A maker of tower servers needs a spare rear cooling fan, complete with finger guard and lead. Service staff change it with the server shut down and open, by hand and without tools. The server stands beside a desk, so a slower fan is preferred to a faster one.

The fan draws air from inside and blows it out through the steel rear wall, 0.8 to 1.2 mm thick, which is perforated over a 90 mm square. The wall has four slots, each 10.6 mm wide and 8.4 mm high. Seen from inside and measured from the centre of the perforated square, their left ends lie 57.3 mm to the left and 52.7 mm to the right, and their centre lines 29.75 mm above and 25.25 mm below. Small extra openings may be punched beside the square. The fan must not go in upside down.

The lead ends in a latching plug of 3.0 mm pitch, two rows of three: 12 V, ground, 25 kHz speed signal, two pulses a turn back, and two ways bridged to show that a fan is fitted. Plastics are to be V-0, except small fasteners, labels and the lead.

| Need | Target or limit |
|---|---|
| Volume | 60,000 a year |
| Factory cost | 9 euros at most |
| Heat carried off | 300 W at 15 K rise |
| Flow in free air | 40 l/s or more |
| Pressure, shut off | 150 Pa or more |
| Air temperature | 5 to 60 °C |
| Life | 5 years, continuous |
| Supply | 10.8 to 13.2 V, 2.5 A peak |
| Room inside the wall, without lead | 145 wide, 110 high, 52 mm deep |
| Mass | 300 g at most |
| Sideways knock, fitted | 20 g |
| Hand pull inward | 80 N |
| Release force | 10 N at most |
| Guard | stops a 6.5 mm rod; a 20 N push reaches nothing that turns |
| Lead reach | 180 mm |

## Design

**What the air asks for**

300 W at a rise of 15 K needs 300 / (1.15 × 1005 × 15) = 0.017 m³/s, or 17 l/s. The free-air figure of 40 l/s is the harder one, and it sets the fan's size. A 120 mm fan would be slowest and quietest, but it doesn't fit in 110 mm of height. An 80 mm fan fits easily. Flow goes with speed times diameter cubed, though, so it has to turn (92/80)³ = 1.5 times as fast as a 92 mm fan of the same form. I take the 92 mm standard frame, with its holes on an 82.5 mm square, at 5,500 rpm.

For depth, even two 25 mm fans in series would fill 50 of the 52 mm, and leave no room for a guard and a mount. A single 25 mm frame is cheaper. But I want about 20 mm of blade at the tip, 3.5 mm of gap and 11.5 mm of fixed vanes to take the swirl out, which makes 35 mm. So the frame is 38 mm deep.

The annulus between the 25 mm hub radius and the 44.3 mm duct radius is 4,200 mm², so 40 l/s passes at 9.5 m/s. The tip runs at 25 m/s, and the air meets it at about 21° to the plane of rotation. The blades stand at about 30° there and 35° at the hub. Five blades and nine vanes share no factor, so no two blades pass vanes at the same instant. The tip gap is 1.0 mm at the outlet end and 1.2 mm where the inlet flare begins.

Frame and impeller are both moulded in 30% glass-filled PBT, V-0. Neither blades nor vanes overlap when seen along the axis, so two mould halves can form them. Four slides form the room between the frame's flanges.

**One winding, and how it starts**

A three-phase motor starts from any position, but it needs six switches and three windings. At 9 euros I choose a single winding of four coils on a four-pole stator, driven by one full bridge and one Hall latch. Its weakness is the dead point. Each pole shoe therefore falls away by 0.6 mm, so the air gap runs from 0.5 to 1.1 mm and the rotor parks off the dead point.

The stator is sixteen sheets of 0.5 mm electrical steel, interlocked in the progressive die. With an estimated 60 µWb a pole, a 5 mm tooth in an 8 mm stack carries 60 / (5 × 8) = 1.5 T, which is as much as I want. Nylon insulators line the slots from both ends. Each coil has 44 turns of 0.5 mm wire.

The bonded ferrite magnet sits in a drawn steel cup, which closes its magnetic circuit. The impeller is moulded over the cup, with five studs through it, so the drive doesn't depend on plastic gripping steel.

The board lies in the motor base under the stator. Its bridge and Hall latch aren't in the model yet. Air enters at the hub's rim, passes the board and leaves through six 4.5 mm vents.

**Bearings for five years**

A sleeve bearing is cheaper, but five years in 60 °C air is hard on its oil film. I use two 3 × 8 × 4 ball bearings, 20.5 mm apart between centres. Plastic can't be trusted to hold their seats, so they sit in a turned brass tube that the frame is moulded round.

Both outer rings stop against shoulders in the tube and are bonded. A spring between the front inner ring and the rotor's bush pushes the rotor forward, and a clip on the shaft then pulls on the rear inner ring. Three active coils of 0.4 mm wire give 1.85 N/mm, and 2.4 mm of compression gives about 4.5 N. The fan's thrust, at most 180 Pa × 6,200 mm² = 1.1 N, acts the same way and doesn't unload the spring. A rotor that is pushed in stops after 0.5 mm, when the bush meets the bearing; the hub still has 0.5 mm to the motor base.

**A guard that lets air through**

Plastic bars 2.5 mm wide with 5.7 mm openings would cover 30% of the inlet. Steel wire of 1.6 mm at a 7.3 mm pitch covers 22%, so the guard is welded wire. Five rings over the same radius would leave 7.5 mm openings and let the rod in; six leave 5.7 mm. Two V-shaped ribs of 1.8 mm wire carry the rings and end in eyelets, held by push rivets. The ribs cross the middle too, where the largest opening is 5.8 mm. The guard is plated after welding.

**Holding on to the wall**

Hooks on the frame itself would save a piece. But the mount needs springs that bend to about 2% strain, and glass-filled PBT breaks not far above that. So a separate tray in PC-ABS, V-0, carries the fan on four countersunk thread-forming screws. It also keeps the frame standard.

Four hooks pass through the wall's slots, and the tray slides 5.3 mm to the left. The hook gap is 1.25 mm for sheet of 0.8 to 1.2 mm. Three tongues with 0.75 mm pips take up the play. Each is 2.7 × 1.2 mm and 9 mm long, about 3.9 N/mm, so it presses with 1.2 N on thin sheet and 2.7 N on thick.

The fourth tongue is the latch. Its barb drops into an extra hole in the wall, and a button beside it stands 1.15 mm out of the wall's outer face. Pressed flush, the button lifts the barb clear. A 3 mm peg needs a slot of its own, so the tray doesn't go in upside down. A window over each hook lets the mould form the undercut without slides, which serves the cost.

The tray also clamps the lead. Four 1.3 mm wires lie in a 1.1 mm groove in the frame's rear face, and the fan seat squeezes them.

**Putting it together**

The frame is moulded round the tube. The stack gets its insulators and pins, is wound, and is soldered to the board with the lead. This stator is glued on the tube, with the board over a peg in the base. The impeller is moulded over the cup. The shaft is pressed into its bush, the bush is staked in the cup, the magnet is glued in and the rotor is balanced. Then come bearings, spring, rotor, clip and hub label, the guard with its rivets, and the tray from behind. The barcode label and the plug come last.

**Against the brief**

- Flow, pressure and heat: to be tested. I aim at 45 l/s and 180 Pa. The weak spot is between them: at 17 l/s the air meets the tip at only 9°, so the 30° blades will be partly stalled. The buyer must still give the server's pressure drop there.
- Supply: to be tested. The bridge's current limit is to be 2.1 A. At 12 V I expect up to 96% duty with a strong magnet, so at 10.8 V some fans won't reach full speed. That stays open: the coils need fewer than 44 turns, and the current worked out anew.
- Temperature and life: to be tested. The load on the bearings is small, so their grease sets the life, which is still to be calculated at 60 °C.
- Room: met. The fan is 130 mm wide over the hooks, 98.6 mm high, and 46.3 mm deep on the thinnest wall. Sliding it takes another 5.3 mm of width, and unhooking it 49.1 of the 52 mm depth.
- Mass: met, about 250 of 300 g from volumes and densities, without the board's parts.
- Knock: to be tested. A 300 g fan at 20 g pushes with 59 N. On 0.8 mm sheet the barb bears on 2.2 × 0.75 mm, which gives 36 MPa.
- Hand pull: to be tested. If two hooks take all 80 N at the end of their lands, each 8 × 2 mm nose sees 40 × 2.5 / 5.3 = 19 MPa. The tray's floor between hooks and screws also has to hold; its stress isn't known yet.
- Release: met. The 1 mm latch tongue needs about 2 N. Friction at pips and hooks adds 6 × 2.7 × 0.3 = 5 N, which makes 7 of 10 N.
- Guard openings: met, 5.8 mm at most for a 6.5 mm rod.
- Guard push: to be tested. The rotor is 4.3 mm behind the rings. With ends free to turn, 20 N shared by two 104 mm diagonals bends them 2.3 mm, at about 450 MPa. That is near the wire's yield, so the guard may keep a dent: the ribs need thicker or harder wire.
- Lead: met, about 220 mm from the frame to the plug, for 180 mm.
- Plug: met for 3.0 mm pitch, 2 × 3 ways and bridge; the 25 kHz input and two pulses a turn wait for the board's circuit.
- Plastics: to be tested for the magnet's binder; met (V-0) for the rest.
- Volume: not shown. The moulds, progressive die and bent wire suit 60,000 a year, but cycle times have to be worked out.
- Cost: not costed; parts and labour must be priced before release. The single winding, the slide-free tray and one plastic for frame and impeller serve it.

The tongues stay bent for years in warm air and will relax. The hooks still hold then, but the fan may begin to rattle. Steel springs must replace them unless a creep sum shows enough force left.

design.py (build123d, millimetres) builds the pieces and their assembly, and ends with product, the parts list, where each made piece names the folder of its shop programs. Its other words: bodies: what moves as one, the first standing still; joins: how the copies of a body hold; joints: a tree, each at 0 in the pose drawn; springs: their two ends; cables: drawn only; order: each copy with the way it comes from, and how far; show: about six seconds of the product at work; stands: false if it is held, hung or bolted down; mounted: what a wall, door or bench holds; part_of: the larger machine; in_place: wound, tied or threaded where it sits; limbs: a latch, tab or flap that bends as part of its piece; yearly: how many are made in a year; spec: the ratings, loads, sizes and flows of such a product; tools: tool points with their payload; tolerances: datums, sizes and fits that matter, by piece. Part 1 of 2:

FILE: design.py
"""Rear chassis fan of a tower server: a 92 x 38 axial fan with a wire guard, on a hook-on bracket."""
from functools import cache
from math import acos, cos, degrees, radians, sin, sqrt, tan

from build123d import *

# Pieces are drawn about the fan's axis z, with the outlet face at z = 0 and the inlet at z = DEPTH.

DRAFT, SHUT_OFF, CHAMFER = 0.7, 4, 0.3

# Frame, to the 92 mm fan standard
SIDE, DEPTH, CORNER_R, FLANGE, HOLE_PITCH, SCREW_PILOT, RIVET_HOLE = 92, 38, 4, 4, 82.5, 4.2, 4.4
BORE_R, DUCT_R, MOUTH, INLET_R, INLET_Z, OUTLET_R, SKIRT_R = 44.3, 46.3, 89.2, 48.7, 32, 48.5, 49.3
RIB_R, RIB_T, RIB_LEVELS, FLAT_W = 54, 1.8, (19, 26.5), 32
POCKET_R, POCKET_DEPTH, POCKET_RIM, WEB_W, EYE_PAD_D = 50.3, 2, 1.5, 4, 9.6
WIRE_SLOT_AT, WIRE_SLOT_L, WIRE_SLOT_W, WIRE_SLOT_ANGLE = (-34.2, 43), 6, 1.8, 15
WIRE_EXIT_ANGLE, WIRE_RUN_ANGLE, WIRE_RUN_W, BASE_H = 152, 111, 6, 11.5
EJECTOR_PITCH, EJECTOR_D, MARK_DEPTH = (84.4, 63), 3.5, 0.15
BASE_WALL, BOSS_D, BOSS_H, CLIP_ROOM_D, WIRE_CLAMP_H = 2, 17, 9, 20, 1.1
VENTS, VENT_R, VENT_D, PEG_R, PEG_ANGLE, PEG_D, PEG_HOLE = 6, 18, 4.5, 19, 210, 2.4, 3  # in the motor base

# Sections of the guide vanes and the blades: x, leading edge (y, z), trailing edge (y, z), camber
VANES, VANE_ROWS = 9, [(10, (19.5, BASE_H), (21.3, 0), 0.2), (49, (8, BASE_H), (18, 0), 0.8)]
BLADES, BLADE_ROWS = 5, [(20, (4, 26), (-10, 15.5), -1.2), (46, (24.5, 38.5), (-14.5, 15.5), -2.2)]
VANE_EDGE, VANE_BELLY, BLADE_EDGE, BLADE_BELLY = (0.5, 0), (0.9, 0), (0, 0.5), (0, 1.1)  # half thicknesses (y, z)

# Impeller
HUB_R, HUB_RIM_Z, HUB_FACE_Z, HUB_EDGE_R, HUB_EYE_D, TIP_R, TIP_CORNER_R = 25, 12.5, 36, 3, 20, 43.3, 2
BALANCE_HOLES, BALANCE_R, BALANCE_D, BALANCE_DEPTH, ROTOR_ANGLE = 15, 19.2, 2.6, 1.2, 24
DOME_FOOT_R, DOME_TOP_R, DOME_Z, SHAFT_D, SHAFT_TOP_Z = 9.5, 6.3, 35.3, 2.99, 35.8

# Rotor and bearing stack
CUP_D, CUP_BORE, CUP_T, CUP_RIM_Z, CUP_FACE_Z, CUP_CORNER_R, CUP_HOLE = 46, 44, 0.91, 13, 34, 3.7, 7.05
STUD_R, STUD_D, STUD_RIB_R, STUD_RIB_T = 17, 2.5, 14, 2
MAGNET_D, MAGNET_BORE, MAGNET_H = 43.85, 39, 16
BUSH_NOSE_D, BUSH_COLLAR_Z, BUSH_COLLAR_D, BUSH_NECK_D, BUSH_HEAD_D, BUSH_BORE = 6, 33, 9, 7, 8, 2.97
SHAFT_Z, GROOVE_D, GROOVE_W, CLIP_D, CLIP_T = 0.8, 2.3, 0.65, 6, 0.6  # DIN 6799 clip
BEARING_BORE, BEARING_D, BEARING_W, BEARING_LEVELS = 3, 8, 4, (2.5, 23)  # 693 bearing; the inner rings slide, so that the spring preloads them
TUBE_D, TUBE_SEAT_D, TUBE_BORE, BEARING_SEAT_D, TUBE_Z, TUBE_TOP_Z = 12, 10.5, 7, 8.02, BEARING_LEVELS[0], 27.5
SPRING_D, SPRING_WIRE, SPRING_FITTED, SPRING_POCKET_D, END_PLAY = 4, 0.4, 4, 4.2, 0.5
SPRING_Z = BEARING_LEVELS[1] + BEARING_W
BUSH_Z, SPRING_SEAT_Z = SPRING_Z + END_PLAY, SPRING_Z + SPRING_FITTED

# Stator and board
STACK_Z, LAMINATIONS, LAMINATION_T = 17, 16, 0.5
STACK_H = LAMINATIONS * LAMINATION_T
INTERLOCK_R, INTERLOCK_D, INTERLOCK_H, INTERLOCK_GRIP = 12, 2, 0.25, 0.02
POLES, STATOR_R, STATOR_BORE, YOKE_R, SHOE_R, SHOE_DROP, TOOTH_W, SLOT_MOUTH = 4, 19, 10.6, 8, 16.6, 0.6, 5, 3
LINER_T, LINER_PLAY, PLATE_T, PLATE_R, CHEEK_R, COLLAR_R, CHEEK_T, CHEEK_H, TUBE_CLEAR_D = 0.85, 0.12, 0.8, 18, 16.1, 8.5, 0.9, 3.6, 12.6
COIL_FROM, COIL_TO, COIL_BUILD, COIL_WIRE, COIL_TURNS = 8.8, 14.5, 2.5, 0.5, 44
PIN_R, PIN_ANGLES, PIN_D, PIN_L, PIN_SEAT, PIN_HOLE, POST_D, POST_H = 9.8, (45, 225, 315), 1, 8, 0.99, 1.2, 3, 4
BOARD_R, BOARD_T, BOARD_Z, LEAD_PAD_R, LEAD_PAD_PITCH, LEAD_HOLE = 22.4, 1.2, 9.4, 19, 2.2, 0.8

# Guard, with its eyelets on the 92 mm fan's hole square
WIRE_D, RIB_WIRE_D, RING_R, RING_PITCH, WELD_SINK = 1.6, 1.8, 7.8, 7.3, 0.3
EYE_R, EYE_CURL, KINK_R, STEP_AT, STEP_ANGLE, STEP_H, VEE_R = 3.2, 295, 2.7, 46.5, 55, 3.6, 7.2
EYE_Z = DEPTH + RIB_WIRE_D / 2
RING_Z = EYE_Z + STEP_H - (WIRE_D + RIB_WIRE_D) / 2 + WELD_SINK
RIVET_HEAD_D, RIVET_HEAD_H = 7.2, 2.5

# Bracket
LEFT, RIGHT, BOTTOM, TOP, TRAY_R = -60.5, 67.5, -SIDE / 2, 50.5, 5.5
FLOOR_Z, FLOOR_T, RIM_Z, RIM_T, RIM_DRAFT, THIN_T, PAD_D, FAN_ROOM = -0.4, 2, 3.4, 1.8, 3, 1.3, 15, SIDE + 0.6
MIDDLE, BACK_Z = (BOTTOM + TOP) / 2, FLOOR_Z - FLOOR_T
SILL = FAN_ROOM / 2 + RIM_T  # the lower rim steps round the fan's flange
LEDGE_RIBS, LEDGE_PITCH, LEDGE_Z = 5, 12.2, 5
GUSSETS = [(LEFT, 18.5, 10, 4), (RIGHT, 20, 8.5, 6)]  # rim, distance from the middle, height, length of the level top
HOOK_XS, HOOK_PITCH, HOOK_L, HOOK_W, HOOK_CORE_R, WINDOW_L, WINDOW_W = (-57.3, 52.7), 55, 10.2, 8, 2.4, 7, 10
TONGUE_XS, TONGUE_ROOT, TONGUE_TIP, TONGUE_W, SLIT_W = (-53.9, 50.6), 4, 13.6, 2.7, 1.3
MARKS = [(57.5, 41.5, 9.5), (60, 27.5, 5.5), (61, -24, 5.5), (-52.5, 43.5, 7), *[(x, MIDDLE, 5.5) for x in TONGUE_XS]]  # x, y, diameter
SCREW_D, SCREW_L, SCREW_HEAD_D, SCREW_SINK = 4.8, 10, 6.8, 0.2
LABEL, LABEL_AT, LABEL_R, LABEL_T = (10, 22), (58.6, -6), 0.8, 0.1
HUB_LABEL_D = 26

# The bracket's back, for a chassis wall 0.8 to 1.2 thick. Hooks, key and release button run in slots of the wall as the bracket slides to the left.
# The latch's barb then drops into a hole beside the button's slot, and the pips press on plain sheet
HOOK_GAP, HOOK_T, HOOK_WALL, HOOK_LAND, HOOK_LEAD_IN = 1.25, 2, 1.4, 2.5, 1.1
HOOK_Z = BACK_Z - HOOK_GAP
TONGUE_T, TONGUE_THIN_L, PIP_H = 1.2, 8, 0.75
LATCH_T, LATCH_TIP, HEEL_L, HEEL_GAP, BARB_L, BARB_H, BUTTON_L, BUTTON_H = 1, 17.8, 3, 0.6, 2.5, 1.2, 2.5, 2.4
KEY_AT, KEY_D, KEY_H = (58.6, -2), 3, 3

# Lead, with a two-row latching receptacle of 3.0 mm pitch
PLUG_PITCH, PLUG_L, PLUG_BODY, TOWER_W, CONTACT_W, CONTACT_AT = 3, 14, (7.5, 9.7, 6.8), 2.6, 1.8, 2
LEAD_D, SLEEVE_D = 1.3, 3.8


def polar(r, angle):
    return Vector(r, 0).rotate(Axis.Z, angle)


CORNERS = GridLocations(HOLE_PITCH, HOLE_PITCH, 2, 2)
HOOKS = [(x, MIDDLE + side * HOOK_PITCH / 2) for x in HOOK_XS for side in (1, -1)]
*TONGUES, LATCH = [(x, side) for x in TONGUE_XS for side in (-1, 1)]  # the upper right tongue is the latch
*TONGUE_PLACES, LATCH_PLACE = [Pos(x, MIDDLE) * Rot(Z=90 - 90 * side) for x, side in (*TONGUES, LATCH)]
FLIP = Rot(X=180)
PEG_AT = polar(PEG_R, PEG_ANGLE)
PIN_PLACES = [polar(PIN_R, angle) for angle in PIN_ANGLES]
LEAD_PADS = [Vector(LEAD_PAD_R, (k - 1.5) * LEAD_PAD_PITCH).rotate(Axis.Z, WIRE_EXIT_ANGLE) for k in range(4)]
WAYS = [(column * PLUG_PITCH, row * PLUG_PITCH / 2) for row in (1, -1) for column in (-1, 0, 1)]
STANDING, LEFTWARD, UPWARD = (Align.CENTER, Align.CENTER, Align.MIN), (Align.MAX, Align.CENTER), (Align.CENTER, Align.MIN)


def lean(height, angle=DRAFT):
    return height * tan(radians(angle))


def turned(*outline, rounded=(), radius=0):
    """The solid that an outline of (r, z) sweeps about the axis; the corners with the listed numbers are rounded."""
    with BuildPart() as body:
        with BuildSketch(Plane.XZ) as section:
            Polygon(*outline, align=None)
            if rounded:
                fillet([section.vertices().sort_by_distance(outline[k])[0] for k in rounded], radius)
        revolve()
    return body.part


def cone(r0, z0, r1, z1, edge_r=0):
    return turned((0, z0), (r0, z0), (r1, z1), (0, z1), rounded=[2] if edge_r else [], radius=edge_r)


def sleeve(outer_d, inner_d, height):
    return turned((inner_d / 2, 0), (outer_d / 2, 0), (outer_d / 2, height), (inner_d / 2, height))


def around(shape, count):
    return [shape.rotate(Axis.Z, 360 * k / count) for k in range(count)]


def camber_line(lead, trail, camber):
    a, b = Vector(lead), Vector(trail)
    return a, (a + b) / 2 + (b - a).normalized().rotate(Axis.Z, 90) * camber, b


def wing(rows, edge, belly):
    """A blade or a vane."""
    with BuildPart() as body:
        for x, *line in rows:
            a, m, b = camber_line(*line)
            with BuildSketch(Plane.YZ.offset(x)):
                with BuildLine():
                    ThreePointArc(a + edge, m + belly, b + edge)
                    Line(b + edge, b - edge)
                    ThreePointArc(b - edge, m - belly, a - edge)
                    Line(a - edge, a + edge)
                make_face()
        loft(ruled=True)
    return body.part


def lee(rows, level, shelf):
    """The wedge between a wing and the mould's parting level. Hub and duct take their draft the other way in it."""
    with BuildPart() as body:
        for x, *line in rows:
            a, m, b = camber_line(*line)
            way = 1 if b.X > a.X else -1
            foot_a, foot_b = [(p.X + side * (shelf + lean(abs(p.Y - level), SHUT_OFF)), level) for p, side in ((a, -way), (b, way))]
            with BuildSketch(Plane.YZ.offset(x)):
                with BuildLine():
                    ThreePointArc(a, m, b)
                    Polyline(b, b + (way * shelf, 0), foot_b, foot_a, a - (way * shelf, 0), a)
                make_face()
        loft(ruled=True)
    return body.part


def vane_lees():
    return around(lee(VANE_ROWS, BASE_H + 0.5, 0.8), VANES)


def blade_lees():
    return around(lee(BLADE_ROWS, HUB_RIM_Z - 1, 0.4), BLADES)


@cache
def frame_outside():
    """The frame as a solid block: flanges, duct, two ring ribs, four corner ribs and four flats."""
    far, taper = 70, 0.2
    ribs = [point for z in RIB_LEVELS for point in (
        (DUCT_R, z - (RIB_T + taper) / 2), (RIB_R, z - RIB_T / 2), (RIB_R, z + RIB_T / 2), (DUCT_R, z + (RIB_T + taper) / 2))]
    duct = turned((0, 0), (far, 0), (far, FLANGE - taper), (SKIRT_R, FLANGE + taper), *ribs, (DUCT_R, INLET_Z - 1),
                  (INLET_R - 0.4, DEPTH - FLANGE - taper), (far, DEPTH - FLANGE + taper), (far, DEPTH), (0, DEPTH))
    with BuildPart() as body:
        add(duct)
        with BuildSketch():
            with PolarLocations(SIDE / 2 - 2, 4):
                Trapezoid(FLAT_W + 10, 6, 45, rotation=-90)
            with PolarLocations(0, 2, 45, 180):
                Rectangle(2 * (RIB_R + taper), RIB_T)
        extrude(amount=DEPTH)
        with BuildSketch():
            RectangleRounded(SIDE, SIDE, CORNER_R)
        extrude(amount=DEPTH, mode=Mode.INTERSECT)
    return body.part


def flare(face_r, face_z, waist_z):
    """A mouth of the duct: a cone that opens into the corners and is cut flat at the four sides."""
    funnel = cone(face_r, face_z, BORE_R + 0.3, waist_z)
    with BuildPart() as body:
        with BuildSketch(Plane.XY.offset(waist_z)):
            Rectangle(MOUTH + 0.1, MOUTH + 0.1)
        extrude(amount=face_z - waist_z, taper=-DRAFT)
        add(funnel, mode=Mode.INTERSECT)
    return body.part


def wire_exit():
    """The gap in the motor base through which the wires leave."""
    with BuildPart() as gap:
        with BuildSketch():
            with PolarLocations(HUB_R - 3, 1, WIRE_EXIT_ANGLE):
                Rectangle(7, WIRE_RUN_W)
        extrude(amount=BASE_H + 0.5, taper=-3)
    return gap.part


def corner_pockets():
    with BuildSketch(mode=Mode.PRIVATE) as pockets:
        RectangleRounded(SIDE - 2 * POCKET_RIM, SIDE - 2 * POCKET_RIM, CORNER_R - POCKET_RIM)
        Circle(POCKET_R, mode=Mode.SUBTRACT)
        with PolarLocations(0, 2, 45, 180):
            Rectangle(2 * SIDE, WEB_W, mode=Mode.SUBTRACT)
        with CORNERS:
            Circle(EYE_PAD_D / 2, mode=Mode.SUBTRACT)
        Polygon((0, 0), (0, SIDE), (-SIDE, SIDE), align=None, mode=Mode.SUBTRACT)  # solid round the wire slot
        fillet(pockets.vertices(), 0.5)
    return pockets.sketch


def make_frame():
    outside, lees, gap, pockets = frame_outside(), vane_lees(), wire_exit(), corner_pockets()
    bore = cone(BORE_R - lean(BASE_H), 0, BORE_R + lean(DEPTH - BASE_H, 0.55), DEPTH)
    air = [bore, flare(INLET_R, DEPTH, INLET_Z), flare(OUTLET_R, 0, BASE_H) - lees]
    base = cone(HUB_R - lean(BASE_H), 0, HUB_R, BASE_H)
    pads = around(lees[0] & cone(HUB_R + 0.05 + lean(BASE_H), 0, HUB_R + 0.05, BASE_H), VANES)
    vane = wing(VANE_ROWS, VANE_EDGE, VANE_BELLY) & cone(OUTLET_R + 0.4, 0, BORE_R + 1, BASE_H)
    vanes = [copy & Box(SIDE - 1, SIDE - 1, 2 * DEPTH) for copy in around(vane, VANES)]
    boss, inside, foot, step = BOSS_D / 2, HUB_R - BASE_WALL, CLIP_ROOM_D / 2 + BASE_WALL, TUBE_Z + BASE_WALL
    motor_room = turned((boss + lean(BOSS_H), step), (foot, step), (foot + lean(step), BASE_WALL), (inside, BASE_WALL), (inside + lean(BASE_H), BASE_H),
                        (0, BASE_H), (0, 0), (CLIP_ROOM_D / 2 + lean(TUBE_Z), 0), (CLIP_ROOM_D / 2, TUBE_Z), (TUBE_D / 2, TUBE_Z), (TUBE_D / 2, BOSS_H),
                        (boss, BOSS_H), rounded=(0, 1, 2, 3, 8), radius=0.6)
    peg = Pos(PEG_AT) * cone(PEG_D / 2 + lean(BASE_H), BASE_WALL, PEG_D / 2, BASE_H - 0.2, 0.6)  # it keys the board, with its wires at the gap
    with BuildPart() as frame:
        add(outside)
        add(air, mode=Mode.SUBTRACT)
        add([base, *pads])
        add(vanes)
        add([motor_room, gap], mode=Mode.SUBTRACT)
        add(peg)
        with BuildSketch():  # air from the gap at the hub's rim cools the board and leaves by these vents
            with PolarLocations(VENT_R, VENTS):
                Circle(VENT_D / 2)
        extrude(amount=BASE_WALL, taper=3, mode=Mode.SUBTRACT)
        for z, way, hole in ((0, 1, SCREW_PILOT), (DEPTH, -1, RIVET_HOLE)):
            face, through = Plane.XY.offset(z), way * (FLANGE + 0.5)
            with BuildSketch(face):
                add(pockets)
            extrude(amount=way * POCKET_DEPTH, taper=1, mode=Mode.SUBTRACT)
            with BuildSketch(face):
                with CORNERS:
                    Circle(hole / 2)
            extrude(amount=through, mode=Mode.SUBTRACT)
            with BuildSketch(face):  # the wires slip in from the edge and lock in the slanted slot
                with Locations(WIRE_SLOT_AT):
                    Rectangle(WIRE_SLOT_L, WIRE_SLOT_W, rotation=WIRE_SLOT_ANGLE)
                    Rectangle(WIRE_SLOT_W, FLANGE, align=(Align.MAX, Align.MIN))
            extrude(amount=through, taper=1, mode=Mode.SUBTRACT)
        with BuildSketch(Plane.XY.offset(DEPTH - POCKET_DEPTH)):  # seats of the ejectors
            with GridLocations(*EJECTOR_PITCH, 2, 2):
                Circle(EJECTOR_D / 2)
        extrude(amount=-MARK_DEPTH, mode=Mode.SUBTRACT)
        with BuildSketch():  # strain relief: the bracket clamps the wires in this groove, which is lower than they are thick
            with Locations(WIRE_SLOT_AT):
                Rectangle(12, WIRE_RUN_W, rotation=WIRE_RUN_ANGLE, align=LEFTWARD)
        extrude(amount=WIRE_CLAMP_H, taper=2, mode=Mode.SUBTRACT)
    return frame.part


def stud_rib():
    """The head of a stud inside the rotor cup, drawn out to a rib on which the magnet seats"""
    inside, seat_z = CUP_FACE_Z - CUP_T / 2, CUP_RIM_Z + MAGNET_H
    with BuildPart() as rib:
        with BuildSketch(Plane.XY.offset(inside)):
            with Locations((CUP_D / 2, 0)):
                Rectangle(CUP_D / 2 - STUD_RIB_R, STUD_RIB_T, align=LEFTWARD)
        extrude(amount=seat_z - inside, taper=1)
        split(bisect_by=Plane((MAGNET_BORE / 2, 0, seat_z), z_dir=(1, 0, 2)))
        with Locations((STUD_R, 0, CUP_FACE_Z - CUP_T)):
            Cylinder(STUD_D / 2, CUP_T, align=STANDING)
    return (rib.part & cup_form(CUP_RIM_Z)) - make_rotor_cup()


def make_impeller():
    """Moulded over the rotor cup, and keyed to it by a stud for each blade."""
    draft = lean(HUB_FACE_Z - HUB_RIM_Z)
    hub = cone(HUB_R, HUB_RIM_Z, HUB_R - draft, HUB_FACE_Z, HUB_EDGE_R)
    pads = around(blade_lees()[0] & cone(HUB_R + 0.05, HUB_RIM_Z, HUB_R + 0.05 + draft, HUB_FACE_Z), BLADES)
    blades = around(wing(BLADE_ROWS, BLADE_EDGE, BLADE_BELLY) & cone(TIP_R, HUB_RIM_Z, TIP_R, HUB_FACE_Z - 0.3, TIP_CORNER_R), BLADES)
    cup_seat, studs = cup_form(HUB_RIM_Z), around(stud_rib(), BLADES)
    with BuildPart() as impeller:
        add([hub, *pads])
        add(blades)
        add(cup_seat, mode=Mode.SUBTRACT)
        add(studs)
        with BuildSketch(Plane.XY.offset(HUB_FACE_Z)):
            Circle(HUB_EYE_D / 2)
        extrude(amount=CUP_FACE_Z - HUB_FACE_Z, taper=3, mode=Mode.SUBTRACT)
        with BuildSketch(Plane.XY.offset(HUB_FACE_Z)):  # pockets for balancing putty
            with PolarLocations(BALANCE_R, BALANCE_HOLES, 180 / BALANCE_HOLES):
                Circle(BALANCE_D / 2)
        extrude(amount=-BALANCE_DEPTH, taper=3, mode=Mode.SUBTRACT)
    return impeller.part


def cup_form(rim_z):
    """The rotor cup's outside, as a solid."""
    return turned((0, rim_z), (CUP_D / 2, rim_z), (CUP_D / 2, CUP_FACE_Z), (DOME_FOOT_R, CUP_FACE_Z), (DOME_TOP_R, DOME_Z), (0, DOME_Z),
                  rounded=(2, 3, 4), radius=CUP_CORNER_R)


def make_rotor_cup(rim_z=CUP_RIM_Z, pierced=True):
    """Its wall thickens in the draw, and is sized inside and outside by punch and die."""
    form, wall = cup_form(rim_z), Pos(Z=rim_z) * sleeve(CUP_D - CUP_T, CUP_BORE, CUP_FACE_Z - CUP_CORNER_R + CUP_T - rim_z)
    with BuildPart() as cup:
        add(form)
        offset(amount=-CUP_T, openings=cup.faces().sort_by(Axis.Z)[0])
        add(wall)
        if pierced:
            Hole(CUP_HOLE / 2, DEPTH)
            with PolarLocations(STUD_R, BLADES):
                Hole(STUD_D / 2, DEPTH)
    return cup.part


def make_shaft_bush(head_d=BUSH_HEAD_D, top=SHAFT_TOP_Z):
    """Its neck is staked over the rotor cup. Its nose holds the spring, and stops on the front inner ring if the rotor is pushed in."""
    levels = (BUSH_Z, BUSH_COLLAR_Z, DOME_Z - CUP_T, DOME_Z, top)
    with BuildPart() as bush:
        for d, z0, z1 in zip((BUSH_NOSE_D, BUSH_COLLAR_D, BUSH_NECK_D, head_d), levels, levels[1:]):
            with Locations((0, 0, z0)):
                Cylinder(d / 2, z1 - z0, align=STANDING)
        with Locations(Pos(Z=BUSH_Z) * FLIP):
            CounterBoreHole(BUSH_BORE / 2, SPRING_POCKET_D / 2, SPRING_SEAT_Z - BUSH_Z)
    return bush.part


def make_shaft():
    with BuildPart() as shaft:
        with Locations((0, 0, SHAFT_Z)):
            Cylinder(SHAFT_D / 2, SHAFT_TOP_Z - SHAFT_Z, align=STANDING)
        chamfer(shaft.edges().filter_by(GeomType.CIRCLE), CHAMFER)
        with BuildSketch(Plane.XY.offset(TUBE_Z - CLIP_T)):  # groove for the clip
            Circle(SHAFT_D)
            Circle(GROOVE_D / 2, mode=Mode.SUBTRACT)
        extrude(amount=GROOVE_W, mode=Mode.SUBTRACT)
    return shaft.part

def make_bearing_tube():
    """An H7 bearing seat at each end, and a shoulder for the stator. The knurl on the moulded-in end is left plain"""
    seat, bore, stator, c = BEARING_SEAT_D / 2, TUBE_BORE / 2, TUBE_SEAT_D / 2, CHAMFER
    rear, front = TUBE_Z + BEARING_W, BEARING_LEVELS[1]
    return turned((seat + c, TUBE_Z), (TUBE_D / 2, TUBE_Z), (TUBE_D / 2, STACK_Z), (stator, STACK_Z), (stator, TUBE_TOP_Z - c),
                  (stator - c, TUBE_TOP_Z), (seat + c, TUBE_TOP_Z), (seat, TUBE_TOP_Z - c), (seat, front), (bore, front), (bore, rear),
                  (seat, rear), (seat, TUBE_Z + c))


def make_bearing_inner_ring():
    return sleeve(4.6, BEARING_BORE, BEARING_W)


def make_bearing_outer_ring():
    """With the balls and shields"""
    shield, race, sunk, w = 2.35, 3.4, 0.3, BEARING_W
    return turned((race, 0), (BEARING_D / 2, 0), (BEARING_D / 2, w), (race, w), (race, w - sunk), (shield, w - sunk), (shield, sunk), (race, sunk))


def make_clip():
    with BuildPart() as clip:
        with BuildSketch():
            Circle(CLIP_D / 2)
            Circle(GROOVE_D / 2, mode=Mode.SUBTRACT)
            Rectangle(CLIP_D, 1.94, align=(Align.MIN, Align.CENTER), mode=Mode.SUBTRACT)
        extrude(amount=CLIP_T)
    return clip.part


def make_preload_spring():
    """The room that its coils take"""
    return sleeve(SPRING_D, SPRING_D - 2 * SPRING_WIRE, SPRING_FITTED)


def make_magnet():
    ring = sleeve(MAGNET_D, MAGNET_BORE, MAGNET_H)
    with BuildPart() as magnet:
        add(ring)
        chamfer(magnet.edges().filter_by(GeomType.CIRCLE).group_by(SortBy.RADIUS)[-1], CHAMFER)
    return magnet.part


def slots(inset, mouths=True):
    """The stator's four winding slots."""
    with BuildSketch(mode=Mode.PRIVATE) as sketch:
        Circle(SHOE_R - inset)
        Circle(YOKE_R + inset, mode=Mode.SUBTRACT)
        with PolarLocations(0, 2, 0, 180):
            Rectangle(2 * STATOR_R, TOOTH_W + 2 * inset, mode=Mode.SUBTRACT)
        fillet(sketch.vertices(), 1 - inset)
        if mouths:
            with PolarLocations(SHOE_R, POLES, 45):
                Rectangle(2 * (STATOR_R - SHOE_R) + 1, SLOT_MOUTH)
    return sketch.sketch


def shoes():
    """The stator's rim. Each pole shoe falls away to one side, so that the rotor parks where it can start."""
    with BuildSketch(mode=Mode.PRIVATE) as rim:
        with BuildLine():
            for pole in range(0, 360, 360 // POLES):
                shoe = ThreePointArc(polar(STATOR_R - SHOE_DROP, pole - 44), polar(STATOR_R - SHOE_DROP / 4, pole), polar(STATOR_R, pole + 44))
                Line(shoe @ 1, polar(STATOR_R - SHOE_DROP, pole + 46))
        make_face()
    return rim.sketch


def make_stator_lamination():
    """A half-sheared peg on each tooth is pressed into the pit of the next sheet."""
    with BuildPart() as lamination:
        with BuildSketch():
            add(shoes())
            add(slots(0), mode=Mode.SUBTRACT)
            Circle(STATOR_BORE / 2, mode=Mode.SUBTRACT)
        extrude(amount=LAMINATION_T)
        with PolarLocations(INTERLOCK_R, POLES):
            Cylinder(INTERLOCK_D / 2, INTERLOCK_H, align=STANDING, mode=Mode.SUBTRACT)
            with Locations((0, 0, LAMINATION_T)):
                Cylinder((INTERLOCK_D + INTERLOCK_GRIP) / 2, INTERLOCK_H, align=STANDING)
    return lamination.part


def insulator_half(collar_h):
    """An end plate with liners that reach half-way into the slots, and a collar and cheeks that hold the coils."""
    reach, top = STACK_H / 2 - 0.1, Plane.XY.offset(PLATE_T)
    with BuildPart() as insulator:
        with BuildSketch():
            Circle(PLATE_R)
            Circle(TUBE_CLEAR_D / 2, mode=Mode.SUBTRACT)
        extrude(amount=PLATE_T)
        with BuildSketch():
            add(slots(LINER_PLAY, mouths=False))
        extrude(amount=-reach, taper=0.55)
        with BuildSketch(top):
            add(slots(LINER_T))
        extrude(amount=-reach - PLATE_T, taper=-0.55, mode=Mode.SUBTRACT)
        with BuildSketch(top):
            Circle(CHEEK_R + CHEEK_T)
            Circle(CHEEK_R, mode=Mode.SUBTRACT)
            with PolarLocations(CHEEK_R, POLES, 45):
                Rectangle(SLOT_MOUTH + 1, SLOT_MOUTH + 1, mode=Mode.SUBTRACT)
        extrude(amount=CHEEK_H - PLATE_T, taper=1)
        with BuildSketch(top):
            Circle(COLLAR_R)
            Circle(COLLAR_R - CHEEK_T, mode=Mode.SUBTRACT)
        extrude(amount=collar_h - PLATE_T, taper=DRAFT)
    return insulator.part


def make_front_insulator():
    """Only this half has holes for the stack's pegs, so the stack seats one way up."""
    half = insulator_half(CHEEK_H)
    with BuildPart() as insulator:
        add(half)
        with PolarLocations(INTERLOCK_R, POLES):
            Hole(INTERLOCK_D / 2 + 0.3)
    return insulator.part


def make_rear_insulator():
    """Fitted face down: its collar stands on the board, and its posts carry the terminal pins."""
    half, posts = insulator_half(STACK_Z - BOARD_Z - BOARD_T), [Rot(Z=-angle) for angle in PIN_ANGLES]
    with BuildPart() as insulator:
        add(half)
        with BuildSketch(Plane.XY.offset(PLATE_T)):
            with Locations(*posts):
                SlotCenterPoint((PIN_R - 0.8, 0), (PIN_R, 0), POST_D)
        extrude(amount=POST_H - PLATE_T, taper=1)
        with Locations(*posts), Locations((PIN_R, 0, PLATE_T)):
            Cylinder(PIN_SEAT / 2, POST_H, align=STANDING, mode=Mode.SUBTRACT)
    return insulator.part


def make_coil():
    width, height = TOOTH_W + 2 * LINER_T, STACK_H + 2 * PLATE_T
    with BuildPart() as coil:
        with BuildSketch(Plane.YZ.offset(COIL_FROM)):
            RectangleRounded(width + 2 * COIL_BUILD, height + 2 * COIL_BUILD, COIL_BUILD)
            Rectangle(width, height, mode=Mode.SUBTRACT)
        extrude(amount=COIL_TO - COIL_FROM)
    return coil.part


def make_terminal_pin():
    return cone(PIN_D / 2, 0, PIN_D / 2, PIN_L)


def make_board():
    with BuildPart() as board:
        with BuildSketch():
            Circle(BOARD_R)
            Circle(TUBE_CLEAR_D / 2, mode=Mode.SUBTRACT)
            with Locations(*PIN_PLACES):
                Circle(PIN_HOLE / 2, mode=Mode.SUBTRACT)
            with Locations(*LEAD_PADS):
                Circle(LEAD_HOLE / 2, mode=Mode.SUBTRACT)
            with Locations(PEG_AT):
                Circle(PEG_HOLE / 2, mode=Mode.SUBTRACT)
        extrude(amount=BOARD_T)
    return board.part


def ring_radius(number):
    return RING_R + (number - 1) * RING_PITCH


def make_guard_ring(number):
    with BuildPart() as ring:
        Torus(ring_radius(number), WIRE_D / 2)
    return ring.part


def rib_run():
    """A guard rib's wire from eyelet to eyelet: its start, its heading, the side of its first bend, and its moves."""
    kink, slope = degrees(acos(KINK_R / (KINK_R + EYE_R))), radians(STEP_ANGLE)
    riser = (STEP_H - 2 * KINK_R * (1 - cos(slope))) / sin(slope)
    foot = HOLE_PITCH / sqrt(2) - (KINK_R + EYE_R) * sin(radians(kink)) - STEP_AT - 2 * KINK_R * sin(slope) - riser * cos(slope)
    eye, neck, leg = 2 * [("BEND", EYE_CURL / 2, EYE_R)], ("BEND", kink, KINK_R), ("FEED", STEP_AT - VEE_R)
    step = [("BEND", STEP_ANGLE, KINK_R), ("FEED", riser), ("TURN", 180), ("BEND", STEP_ANGLE, KINK_R)]
    moves = [*eye, ("TURN", 180), neck, ("FEED", foot), ("TURN", -90), *step, leg, ("TURN", -90), ("BEND", 90, VEE_R),
             leg, ("TURN", 90), *step, ("FEED", foot), ("TURN", -90), neck, ("TURN", 180), *eye]
    heading = polar(1, 135 + kink - EYE_CURL)
    toward = heading.rotate(Axis.Z, 90)
    return Vector(HOLE_PITCH / 2, -HOLE_PITCH / 2) - toward * EYE_R, heading, toward, moves


def make_guard_rib():
    at, heading, toward, moves = rib_run()
    with BuildPart() as rib:
        with BuildSketch(Plane(at, z_dir=heading)):
            Circle(RIB_WIRE_D / 2)
        with BuildLine():
            for word, size, *radius in moves:
                if word == "FEED":
                    at = Line(at, at + heading * size) @ 1
                elif word == "TURN":
                    toward = toward.rotate(Axis((0, 0, 0), heading), size)
                else:
                    centre, axis = at + toward * radius[0], Axis((0, 0, 0), heading.cross(toward))
                    at = ThreePointArc(*[centre - toward.rotate(axis, size * part) * radius[0] for part in (0, 0.5, 1)]) @ 1
                    heading, toward = heading.rotate(axis, size), toward.rotate(axis, size)
        sweep()
    return rib.part


def make_push_rivet():
    """Body and pin as one, with the legs spread"""
    head, shank, barb, grip = RIVET_HEAD_D / 2, RIVET_HOLE / 2 - 0.05, RIVET_HOLE / 2 + 0.4, FLANGE + RIB_WIRE_D + 0.05
    body = turned((0, RIVET_HEAD_H), (head, RIVET_HEAD_H), (head, 0), (shank, 0), (shank, -grip), (barb, -grip), (barb - 0.9, -grip - 3), (0, -grip - 3),
                  rounded=[1], radius=0.8)
    with BuildPart() as rivet:
        add(body)
        with BuildSketch(Plane.XY.offset(-1)):
            Rectangle(1.4, RIVET_HEAD_D)
        extrude(amount=-grip - 3, mode=Mode.SUBTRACT)
    return rivet.part


def make_fan_screw():
    r, head, land, point = SCREW_D / 2, SCREW_HEAD_D / 2, 0.2, 2.2
    body = turned((0, 0), (head, 0), (head, -land), (r, r - head - land), (r, point - SCREW_L), (r - 0.9, -SCREW_L), (0, -SCREW_L))
    with BuildPart() as screw:
        add(body)
        with BuildSketch():  # cross recess
            with PolarLocations(0, 2, 0, 180):
                Rectangle(4.4, 1)
        extrude(amount=-2, taper=8, mode=Mode.SUBTRACT)
    return screw.part


def tray_outline(inset):
    with BuildSketch(mode=Mode.PRIVATE) as outline:
        with Locations(((LEFT + RIGHT) / 2, MIDDLE)):
            RectangleRounded(RIGHT - LEFT - 2 * inset, TOP - BOTTOM - 2 * inset, TRAY_R - inset)
        RectangleRounded(2 * (SILL - inset), 2 * (SILL - inset), SILL - inset - SIDE / 2 + CORNER_R)
        fillet(outline.vertices().group_by(Axis.Y)[1].sort_by(Axis.X)[1:3], 1 + inset)
    return outline.sketch


def hook_windows():
    """A window over each hook. Its floor is the hook's face: a land, and a ramp that leads the nose in behind the chassis wall."""
    low = HOOK_Z - HOOK_LEAD_IN
    with BuildPart() as windows:
        with BuildSketch(Plane.XY.offset(low)) as outlines:
            with Locations(*HOOKS):
                Rectangle(WINDOW_L, WINDOW_W, align=LEFTWARD)
            fillet(outlines.vertices().group_by(Axis.X)[2], WINDOW_W / 2 - 0.5)
        extrude(amount=RIM_Z - low, taper=-RIM_DRAFT)
        with BuildSketch(Plane.XZ):
            with Locations(*[(x, 0) for x in HOOK_XS]):
                Polygon((1, low), (1, HOOK_Z), (-HOOK_LAND, HOOK_Z), (-HOOK_L / 2 - 0.1, low), align=None)
        extrude(amount=SIDE, both=True, mode=Mode.SUBTRACT)
    return windows.part


def ledge():
    """A wall over the fan's flange, tied to the top rim by sloping ribs."""
    near, far = FAN_ROOM / 2, TOP - 0.3
    with BuildPart() as wall:
        with BuildSketch(Plane.XY.offset(FLOOR_Z)):
            with Locations((0, near)):
                Rectangle((LEDGE_RIBS - 1) * LEDGE_PITCH + THIN_T, THIN_T, align=UPWARD)
                with GridLocations(LEDGE_PITCH, 0, LEDGE_RIBS, 1):
                    Rectangle(THIN_T, far - near, align=UPWARD)
        extrude(amount=LEDGE_Z - FLOOR_Z, taper=DRAFT)
        split(bisect_by=Plane((0, far - 0.2, RIM_Z), z_dir=(0, LEDGE_Z - RIM_Z, far - 0.2 - near - THIN_T)), keep=Keep.BOTTOM)
    return wall.part


def gusset(rim, y, height, level):
    """It rises from the rim to the fan's flange, which it locates."""
    way = 1 if rim > 0 else -1
    near, far = way * FAN_ROOM / 2, rim - way * (RIM_T - 0.3)
    with BuildPart() as rib:
        with BuildSketch(Plane.XY.offset(FLOOR_Z)):
            with Locations(((near + far) / 2, y)):
                Rectangle(abs(far - near), THIN_T)
        extrude(amount=height - FLOOR_Z, taper=DRAFT)
        split(bisect_by=Plane((far, 0, RIM_Z), z_dir=(way * (height - RIM_Z), 0, abs(far - near) - level)), keep=Keep.BOTTOM)
    return rib.part


def tongue_slit():
    """The U-shaped slit that frees a spring tongue along +y."""
    r, start = (TONGUE_W + SLIT_W) / 2, TONGUE_ROOT + SLIT_W / 2
    with BuildSketch(mode=Mode.PRIVATE) as slit:
        with BuildLine(mode=Mode.PRIVATE) as path:
            Line((r, start), (r, TONGUE_TIP))
            ThreePointArc((r, TONGUE_TIP), (0, TONGUE_TIP + r), (-r, TONGUE_TIP))
            Line((-r, TONGUE_TIP), (-r, start))
        SlotArc(path.wire(), SLIT_W)
    return slit.sketch


def latch_slit():
    """The latch runs on under the gusset. A heel narrows the slit behind its barb, and takes a sideways knock"""
    r, start, end = (TONGUE_W + SLIT_W) / 2, TONGUE_ROOT + SLIT_W / 2, LATCH_TIP + SLIT_W / 2
    with BuildSketch(mode=Mode.PRIVATE) as slit:
        with BuildLine(mode=Mode.PRIVATE) as path:
            FilletPolyline((r, start), (r, end), (-r, end), (-r, start), radius=0.8)
        SlotArc(path.wire(), SLIT_W)
        with Locations((-TONGUE_W / 2 - HEEL_GAP, LATCH_TIP - HEEL_L)):
            Rectangle(SLIT_W, 2 * HEEL_L, align=(Align.MAX, Align.MIN), mode=Mode.SUBTRACT)
    return slit.sketch


def back_recesses():
    """Reliefs that thin the tongues from behind, and countersinks in which the screws lie under the face"""
    bore, mouth = SCREW_D / 2 + 0.15, SCREW_HEAD_D / 2 + 0.2 + SCREW_SINK
    countersink = turned((0, BACK_Z), (mouth, BACK_Z), (bore, BACK_Z + mouth - bore), (bore, 0), (0, 0))
    with BuildPart() as recesses:
        for places, thickness in ((TONGUE_PLACES, TONGUE_T), ([LATCH_PLACE], LATCH_T)):
            with BuildSketch(Plane.XY.offset(BACK_Z)):
                with Locations(*places), Locations((0, TONGUE_ROOT + 0.3)):
                    Rectangle(TONGUE_W + SLIT_W, TONGUE_THIN_L, align=UPWARD)
            extrude(amount=FLOOR_T - thickness, taper=20)
        add([corner * countersink for corner in CORNERS])
    return recesses.part


def make_bracket():
    front, floor, back = (Plane.XY.offset(z) for z in (RIM_Z, FLOOR_Z, BACK_Z))
    windows, recesses, wall = hook_windows(), back_recesses(), ledge()
    gussets = [gusset(rim, MIDDLE + side * spread, *shape) for rim, spread, *shape in GUSSETS for side in (1, -1)]
    with BuildPart() as bracket:
        with BuildSketch(front):
            add(tray_outline(0))
        extrude(amount=BACK_Z - RIM_Z, taper=RIM_DRAFT)
        with BuildSketch(front):
            add(tray_outline(RIM_T))
            with Locations(*[(x + HOOK_WALL, y) for x, y in HOOKS[:2]]):  # the rim steps round the left windows
                Rectangle(WINDOW_L, WINDOW_W + 2 * HOOK_WALL, align=LEFTWARD, mode=Mode.SUBTRACT)
        extrude(amount=FLOOR_Z - RIM_Z, taper=1, mode=Mode.SUBTRACT)
        fillet(bracket.faces().filter_by(Plane.XY).sort_by(Axis.Z)[1].edges(), 0.5)
        with BuildSketch(floor):  # seats of the ejectors and date wheels
            for x, y, d in MARKS:
                with Locations((x, y)):
                    Circle(d / 2)
        extrude(amount=-MARK_DEPTH, mode=Mode.SUBTRACT)
        with BuildSketch(floor):  # 92 mm fan seat
            Rectangle(SIDE, FAN_ROOM + RIM_T)
            with CORNERS:
                Circle(PAD_D / 2)
            add(tray_outline(0.5), mode=Mode.INTERSECT)
        extrude(amount=-FLOOR_Z, taper=RIM_DRAFT)
        add([wall, *gussets])
        with BuildSketch(back):  # hooks: each is undercut by its window
            with Locations(*HOOKS):
                SlotOverall(HOOK_L, HOOK_W)
        extrude(amount=-HOOK_GAP - HOOK_T, taper=1)
        add(windows, mode=Mode.SUBTRACT)
        with BuildSketch(front):  # the hooks' stems are cored out
            with Locations(*[(x + HOOK_WALL + 0.1, y) for x, y in HOOKS]):
                Circle(HOOK_CORE_R)
                Rectangle(HOOK_W, HOOK_W, align=LEFTWARD, mode=Mode.SUBTRACT)
        extrude(amount=HOOK_Z - RIM_Z, taper=1, mode=Mode.SUBTRACT)
        with BuildSketch():  # air outlet
            Circle(SKIRT_R)
            Rectangle(MOUTH, MOUTH - 1, mode=Mode.INTERSECT)
        extrude(amount=BACK_Z, taper=1, mode=Mode.SUBTRACT)
        with BuildSketch(floor):
            with Locations(*TONGUE_PLACES):
                add(tongue_slit())
            with Locations(LATCH_PLACE):
                add(latch_slit())
        extrude(amount=-FLOOR_T, taper=1, mode=Mode.SUBTRACT)
        add(recesses, mode=Mode.SUBTRACT)
        with BuildSketch(back):  # the pips bend their tongues, which keep the hooks tight on the chassis wall
            with Locations(*TONGUE_PLACES), Locations((0, TONGUE_TIP)):
                Circle(TONGUE_W / 2 - 0.1)
        extrude(amount=-PIP_H, taper=40)
        for length, height in ((BARB_L + BUTTON_L, BARB_H), (BUTTON_L, BUTTON_H)):  # square-faced barb, and the button that lifts it out
            with BuildSketch(back):
                with Locations(LATCH_PLACE), Locations((0, LATCH_TIP - BARB_L - BUTTON_L)):
                    RectangleRounded(TONGUE_W, length, 0.3, align=UPWARD)
            extrude(amount=-height, taper=DRAFT)
        with BuildSketch(back):  # key: upside down it finds no slot, and keeps the hooks from catching
            with Locations(KEY_AT):
                Circle(KEY_D / 2)
        extrude(amount=-KEY_H, taper=RIM_DRAFT)
    return bracket.part


def make_label():
    with BuildPart() as label:
        with BuildSketch():
            RectangleRounded(*LABEL, LABEL_R)
        extrude(amount=LABEL_T)
    return label.part


def make_hub_label():
    return cone(HUB_LABEL_D / 2, 0, HUB_LABEL_D / 2, LABEL_T)


def make_plug():
    """The wires enter at x = 0; the latch rocks on a web on top. The keys on its towers are left out"""
    length, width, height = PLUG_BODY
    latch = [(0.8, 1.6), (4.5, 1.2), (4.5, 0), (5.3, 0), (5.3, 1.2), (9.3, 1.2), (9.3, 0.4), (10, 0.4), (11, 1.4), (11, 2.2), (2, 2.4), (1.6, 2.9), (0.8, 2.9)]
    with BuildPart() as plug:
        with BuildSketch(Plane.YZ):
            RectangleRounded(width, height, 0.4)
        extrude(amount=length)
        with BuildSketch(Plane.YZ):
            with Locations(*WAYS):
                RectangleRounded(TOWER_W, TOWER_W, 0.3)
        extrude(amount=PLUG_L)
        with BuildSketch(Plane.XZ):
            with Locations((0, height / 2)):
                Polygon(*latch, align=None)
        extrude(amount=1.9, both=True)
        for cavity, depth in ((CONTACT_W, PLUG_L - 1), (1, PLUG_L)):
            with BuildSketch(Plane.YZ):
                with Locations(*WAYS):
                    Rectangle(cavity, cavity)
            extrude(amount=depth, mode=Mode.SUBTRACT)
    return plug.part


def make_contact():
    """A crimp socket for a pin of 0.64 square"""
    with BuildPart() as contact:
        with BuildSketch(Plane.YZ.offset(CONTACT_AT)):
            Rectangle(CONTACT_W, CONTACT_W)
        extrude(amount=PLUG_L - 1 - CONTACT_AT)
        with BuildSketch(Plane.YZ.offset(PLUG_BODY[0])):
            Rectangle(0.64, 0.64)
        extrude(amount=PLUG_L, mode=Mode.SUBTRACT)
    return contact.part


FAN = Location(Plane((0, DEPTH, SILL), x_dir=(1, 0, 0), z_dir=(0, -1, 0)))
ROTOR = FAN * Rot(Z=ROTOR_ANGLE)
PLUG = Pos(-1.2, -12.5, 11.5) * Rot(X=52) * Rot(Z=32) * Rot(X=-8)

if __name__ == "__main__":
    lamination, coil, pin, contact = make_stator_lamination(), make_coil(), make_terminal_pin(), make_contact()
    inner, outer, rib, rivet, screw = make_bearing_inner_ring(), make_bearing_outer_ring(), make_guard_rib(), make_push_rivet(), make_fan_screw()
    assembly = Compound(children=[
        FAN * make_frame(),  # Frame-1
        FAN * make_bearing_tube(),  # Bearing tube-1
        *[FAN * Pos(Z=STACK_Z + k * LAMINATION_T) * lamination for k in range(LAMINATIONS)],  # Stator lamination
        FAN * Pos(Z=STACK_Z + STACK_H) * make_front_insulator(),  # Front insulator-1
        FAN * Pos(Z=STACK_Z) * FLIP * make_rear_insulator(),  # Rear insulator-1
        *[FAN * Pos(Z=STACK_Z + STACK_H / 2) * pole * coil for pole in PolarLocations(0, POLES)],  # Coil
        *[FAN * Pos(place) * Pos(Z=STACK_Z - PLATE_T - PIN_L) * pin for place in PIN_PLACES],  # Terminal pin
        FAN * Pos(Z=BOARD_Z) * make_board(),  # Board-1
        *[FAN * Pos(Z=z) * outer for z in BEARING_LEVELS],  # Bearing outer ring
        *[FAN * Pos(Z=z) * inner for z in BEARING_LEVELS],  # Bearing inner ring
        FAN * Pos(Z=SPRING_Z) * make_preload_spring(),  # Preload spring-1
        FAN * make_shaft(),  # Shaft-1
        FAN * make_shaft_bush(),  # Shaft bush-1
        ROTOR * make_rotor_cup(),  # Rotor cup-1
        FAN * Pos(Z=CUP_RIM_Z) * make_magnet(),  # Magnet-1
        ROTOR * make_impeller(),  # Impeller-1
        FAN * Pos(Z=TUBE_Z - CLIP_T) * make_clip(),  # Clip-1
        FAN * FLIP * make_hub_label(),  # Hub label-1
        FAN * Pos(Z=RING_Z) * make_guard_ring(1),  # Guard ring A-1
        FAN * Pos(Z=RING_Z) * make_guard_ring(2),  # Guard ring B-1
        FAN * Pos(Z=RING_Z) * make_guard_ring(3),  # Guard ring C-1
        FAN * Pos(Z=RING_Z) * make_guard_ring(4),  # Guard ring D-1
        FAN * Pos(Z=RING_Z) * make_guard_ring(5),  # Guard ring E-1
        FAN * Pos(Z=RING_Z) * make_guard_ring(6),  # Guard ring F-1
        *[FAN * Pos(Z=EYE_Z) * Rot(Z=angle) * rib for angle in (0, 180)],  # Guard rib
        *[FAN * corner * Pos(Z=DEPTH + RIB_WIRE_D) * rivet for corner in CORNERS],  # Push rivet
        FAN * make_bracket(),  # Bracket-1
        *[FAN * corner * Pos(Z=BACK_Z + SCREW_SINK) * FLIP * screw for corner in CORNERS],  # Fan screw
        FAN * Pos(*LABEL_AT, FLOOR_Z) * make_label(),  # Label-1
        PLUG * make_plug(),  # Plug-1
        *[PLUG * Pos(0, *way) * contact for way in WAYS],  # Contact
    ])


def spot(place, x, y, z):
    """A point of the fan or of the plug, in the product."""
    return [round(v, 2) for v in (place * Pos(x, y, z)).position]


def cable(d, finish, points):
    """A cable that runs smoothly through the points."""
    points = [Vector(p) for p in points]
    ways = [(b - a).normalized() for a, b in zip(points[:1] + points, points[1:] + points[-1:])]
    return {"d": d, "finish": finish, "through": [["frame", list(p), list(way)] for p, way in zip(points, ways)]}


SLEEVE = [(-39, 26, 100), (-44, 25, 99), (-60, 22, 95.5), (-76, 18, 87.5), (-89, 13, 70.5), (-95.5, 6, 47.5), (-92, 0, 32.5), (-77.5, -9, 17.5),
          (-57, -13, 5.5), (-38, -14.5, 2.2), (-23, -14, 4)]
WRAP = [SLEEVE[-1], (-19.5, -14, 4.5), (-13.5, -14, 6)]


def to_contact(way):
    y, z = WAYS[way]
    return [Vector(WRAP[-1]) + (0, -z / 2, y / 2.5), spot(PLUG, -2, y, z), spot(PLUG, CONTACT_AT + 2, y, z)]


def lead_wire(k, colour, way):
    """From its hole in the board, between two vanes, through the flange and the sleeve to its contact."""
    pad, across = LEAD_PADS[k], (k - 1.5) * LEAD_D
    gap, slot = Vector(HUB_R, across).rotate(Axis.Z, WIRE_EXIT_ANGLE), Vector(WIRE_SLOT_AT) - polar(across, WIRE_SLOT_ANGLE)
    run = [(pad, BOARD_Z + BOARD_T), (pad, BOARD_Z - 3), (gap, 1.5), *[(slot - polar(back, WIRE_RUN_ANGLE), WIRE_CLAMP_H / 2) for back in (10, 2)],
           (slot, FLANGE / 2), (slot, FLANGE + 1.5)]
    mouth = Vector(SLEEVE[0]) + (0.5, 0, -across / 3)
    return cable(LEAD_D, colour + " plastic", [*[spot(FAN, p.X, p.Y, z) for p, z in run], mouth, *SLEEVE[1:], *to_contact(way)])


def magnet_wire(*route):
    return cable(COIL_WIRE, "copper", [spot(FAN, polar(r, angle).X, polar(r, angle).Y, z) for r, angle, z in route])


# One winding runs from the third pin through the four coils, wound in turn left and right, to the second pin
COIL_R, COIL_REAR_Z, COIL_FRONT_Z = (COIL_FROM + COIL_TO) / 2, STACK_Z - PLATE_T - COIL_BUILD, STACK_Z + STACK_H + PLATE_T + COIL_BUILD
COIL_ENDS = [magnet_wire((PIN_R, PIN_ANGLES[pin], STACK_Z - POST_H - 1), (COIL_R, angle, COIL_REAR_Z)) for pin, angle in ((2, 350), (1, 260))]
COIL_LINKS = [magnet_wire(*[(COIL_R, start + angle, COIL_FRONT_Z) for angle in (10, 45, 80)]) for start in (0, 90, 180)]


def copies(name, count):
    return [f"{name}-{k + 1}" for k in range(count)]


def made(name, material, finish, **more):
    return {name: {"folder": name.lower().replace(" ", "_"), "material": material, "finish": finish, **more}}


def bought(name, what, material, finish, **more):
    return {name: {"bought": what, "material": material, "finish": finish, **more}}


FRONT, REAR = [0, -1, 0], [0, 1, 0]
STACK, COILS, PINS = copies("Stator lamination", LAMINATIONS), copies("Coil", POLES), copies("Terminal pin", len(PIN_ANGLES))
RINGS, RIBS, RIVETS = [f"Guard ring {letter}" for letter in "ABCDEF"], copies("Guard rib", 2), copies("Push rivet", 4)
BEARING, RECEPTACLE = "ball bearing 693ZZ 3 x 8 x 4", "latching receptacle 3.0 mm pitch 2 x 3 with crimp contacts, 5 A"


def put(way, *names):
    return {"put": list(names), "from": way, "travel": 45}


def tongue_limb(name, x, side, end, bears_at, lift):
    """A tongue bends toward the fan: under its pip by the chassis wall, or under its button by a finger."""
    half, root = TONGUE_W / 2 + 0.2, TONGUE_ROOT + SLIT_W / 2
    low, high = sorted(MIDDLE + side * reach for reach in (root, end + 0.2))
    return {"name": name, "of": "Bracket-1", "box": [[x - half, low, BACK_Z - BUTTON_H - 0.1], [x + half, high, FLOOR_Z + 0.1]],
            "at": spot(FAN, x, MIDDLE + side * root, FLOOR_Z - FLOOR_T / 2), "axis": [side, 0, 0], "range": [0, round(degrees(lift / (bears_at - root)), 1)]}


product = {
    "name": "Server chassis fan 92 x 38, 12 V 12 W 95 CFM 180 Pa, with guard and bracket",  # ratings
    "yearly": 60000,
    "part_of": "tower server",
    "stands": False, "mounted": ["Bracket-1"],  # it hangs by its hooks on the chassis wall
    "pieces": {
        **made("Frame", "PBT-GF30 V0", "black plastic"),
        **made("Bearing tube", "brass C360", "brass"),
        **made("Stator lamination", "electrical steel M400-50A", "steel"),
        **made("Front insulator", "PA6 V0", "white plastic"),
        **made("Rear insulator", "PA6 V0", "white plastic"),
        **bought("Coil", f"winding of enamelled copper wire {COIL_WIRE}, {COIL_TURNS} turns", "copper", "copper", grams=3.3),  # only the wire is bought
        **bought("Terminal pin", "tinned brass terminal pin 1 x 8, knurled to 1.2", "brass C260", "tin"),  # drawn without its knurl
        **made("Board", "FR4", "green plastic"),
        **bought("Bearing outer ring", BEARING, "bearing steel 100Cr6", "steel"),
        **bought("Bearing inner ring", BEARING, "bearing steel 100Cr6", "steel"),
        **made("Preload spring", "spring steel", "steel"),
        **made("Shaft", "stainless steel 420", "stainless steel"),
        **made("Shaft bush", "brass C260", "blackened brass", set=True),
        **made("Rotor cup", "steel DC01", "black paint"),
        **bought("Magnet", f"bonded ferrite ring magnet {MAGNET_D} x {MAGNET_BORE} x {MAGNET_H}, four poles", "ferrite", "dark grey plastic", grams=18),
        **made("Impeller", "PBT-GF30 V0", "black plastic"),
        "Clip": {"bought": "DIN6799 2.3"},
        **made("Hub label", "PET", "white plastic"),
        **{name: made(name, "cold-heading steel C10C", "chrome")[name] for name in [*RINGS, "Guard rib"]},
        **bought("Push rivet", "nylon push rivet 4.3 for a grip of 5.8", "PA6", "black plastic", flexible=True),
        **made("Bracket", "PC-ABS V0", "black plastic"),
        **bought("Fan screw", "countersunk thread-forming fan screw 4.8 x 10", "steel", "zinc steel",
                 threads=[{"male": True, "d": SCREW_D, "pitch": -1.6, "from": [0, 0, -1.2], "to": [0, 0, -SCREW_L]}]),
        **made("Label", "PET", "white plastic"),
        **bought("Plug", RECEPTACLE, "PA6 V0", "black plastic"),
        **bought("Contact", RECEPTACLE, "phosphor bronze", "tin"),
    },
    "bodies": {"frame": ["Frame-1"],
               "rotor": ["Impeller-1", "Rotor cup-1", "Magnet-1", "Shaft bush-1", "Shaft-1", "Preload spring-1", "Clip-1", *copies("Bearing inner ring", 2)]},
    "joins": [
        ["Frame-1", "Bearing tube-1", "overmould"],
        *[[*pair, "press"] for pair in zip(STACK, STACK[1:])],
        *[[lamination, "Bearing tube-1", "glue"] for lamination in STACK],
        *[[ring, "Bearing tube-1", "glue"] for ring in copies("Bearing outer ring", 2)],  # retaining compound, against creep
        *[[pin, "Rear insulator-1", "press"] for pin in PINS],
        *[[pin, "Board-1", "solder"] for pin in PINS],
        *[[coil, half, "tie"] for coil in COILS for half in ("Front insulator-1", "Rear insulator-1")],
        ["Shaft bush-1", "Rotor cup-1", "stake"],
        ["Shaft-1", "Shaft bush-1", "press"],
        ["Magnet-1", "Rotor cup-1", "glue"],
        ["Impeller-1", "Rotor cup-1", "overmould"],
        ["Clip-1", "Shaft-1", "snap"],
        *[[ring + "-1", rib, "weld"] for ring in RINGS for rib in RIBS],  # resistance welds at the crossings; each ring's butt joint lies under one
        *[[rivet, "Frame-1", "snap"] for rivet in RIVETS],  # its pin spreads the legs behind the flange
        ["Hub label-1", "Frame-1", "glue"],
        ["Label-1", "Bracket-1", "glue"],
    ],
    "joints": [{"name": "spin", "type": "hinge", "on": "frame", "moves": "rotor", "at": spot(FAN, 0, 0, STACK_Z), "axis": FRONT}],
    "limbs": [tongue_limb("latch", *LATCH, LATCH_TIP, LATCH_TIP - BARB_L - BUTTON_L / 2, BUTTON_H - HOOK_GAP),
              *[tongue_limb(f"tongue {k + 1}", *tongue, TONGUE_TIP + TONGUE_W / 2, TONGUE_TIP, PIP_H) for k, tongue in enumerate(TONGUES)]],
    "springs": [{"copy": "Preload spring-1", "from": ["rotor", spot(FAN, 0, 0, SPRING_Z)], "to": ["rotor", spot(FAN, 0, 0, SPRING_SEAT_Z)]}],
    "cables": [
        lead_wire(0, "yellow", 5), lead_wire(1, "red", 0), lead_wire(2, "black", 1), lead_wire(3, "blue", 2),  # speed, 12 V, ground, PWM
        cable(LEAD_D, "black plastic", [*to_contact(3)[::-1], WRAP[1], *to_contact(4)]),  # loop that tells the server a fan is fitted
        cable(SLEEVE_D, "black rubber", SLEEVE), cable(4.4, "black fabric", WRAP[:2]), cable(5.4, "black fabric", WRAP[1:]),  # shrink tube and tape round the wires
        *COIL_ENDS, *COIL_LINKS,
    ],
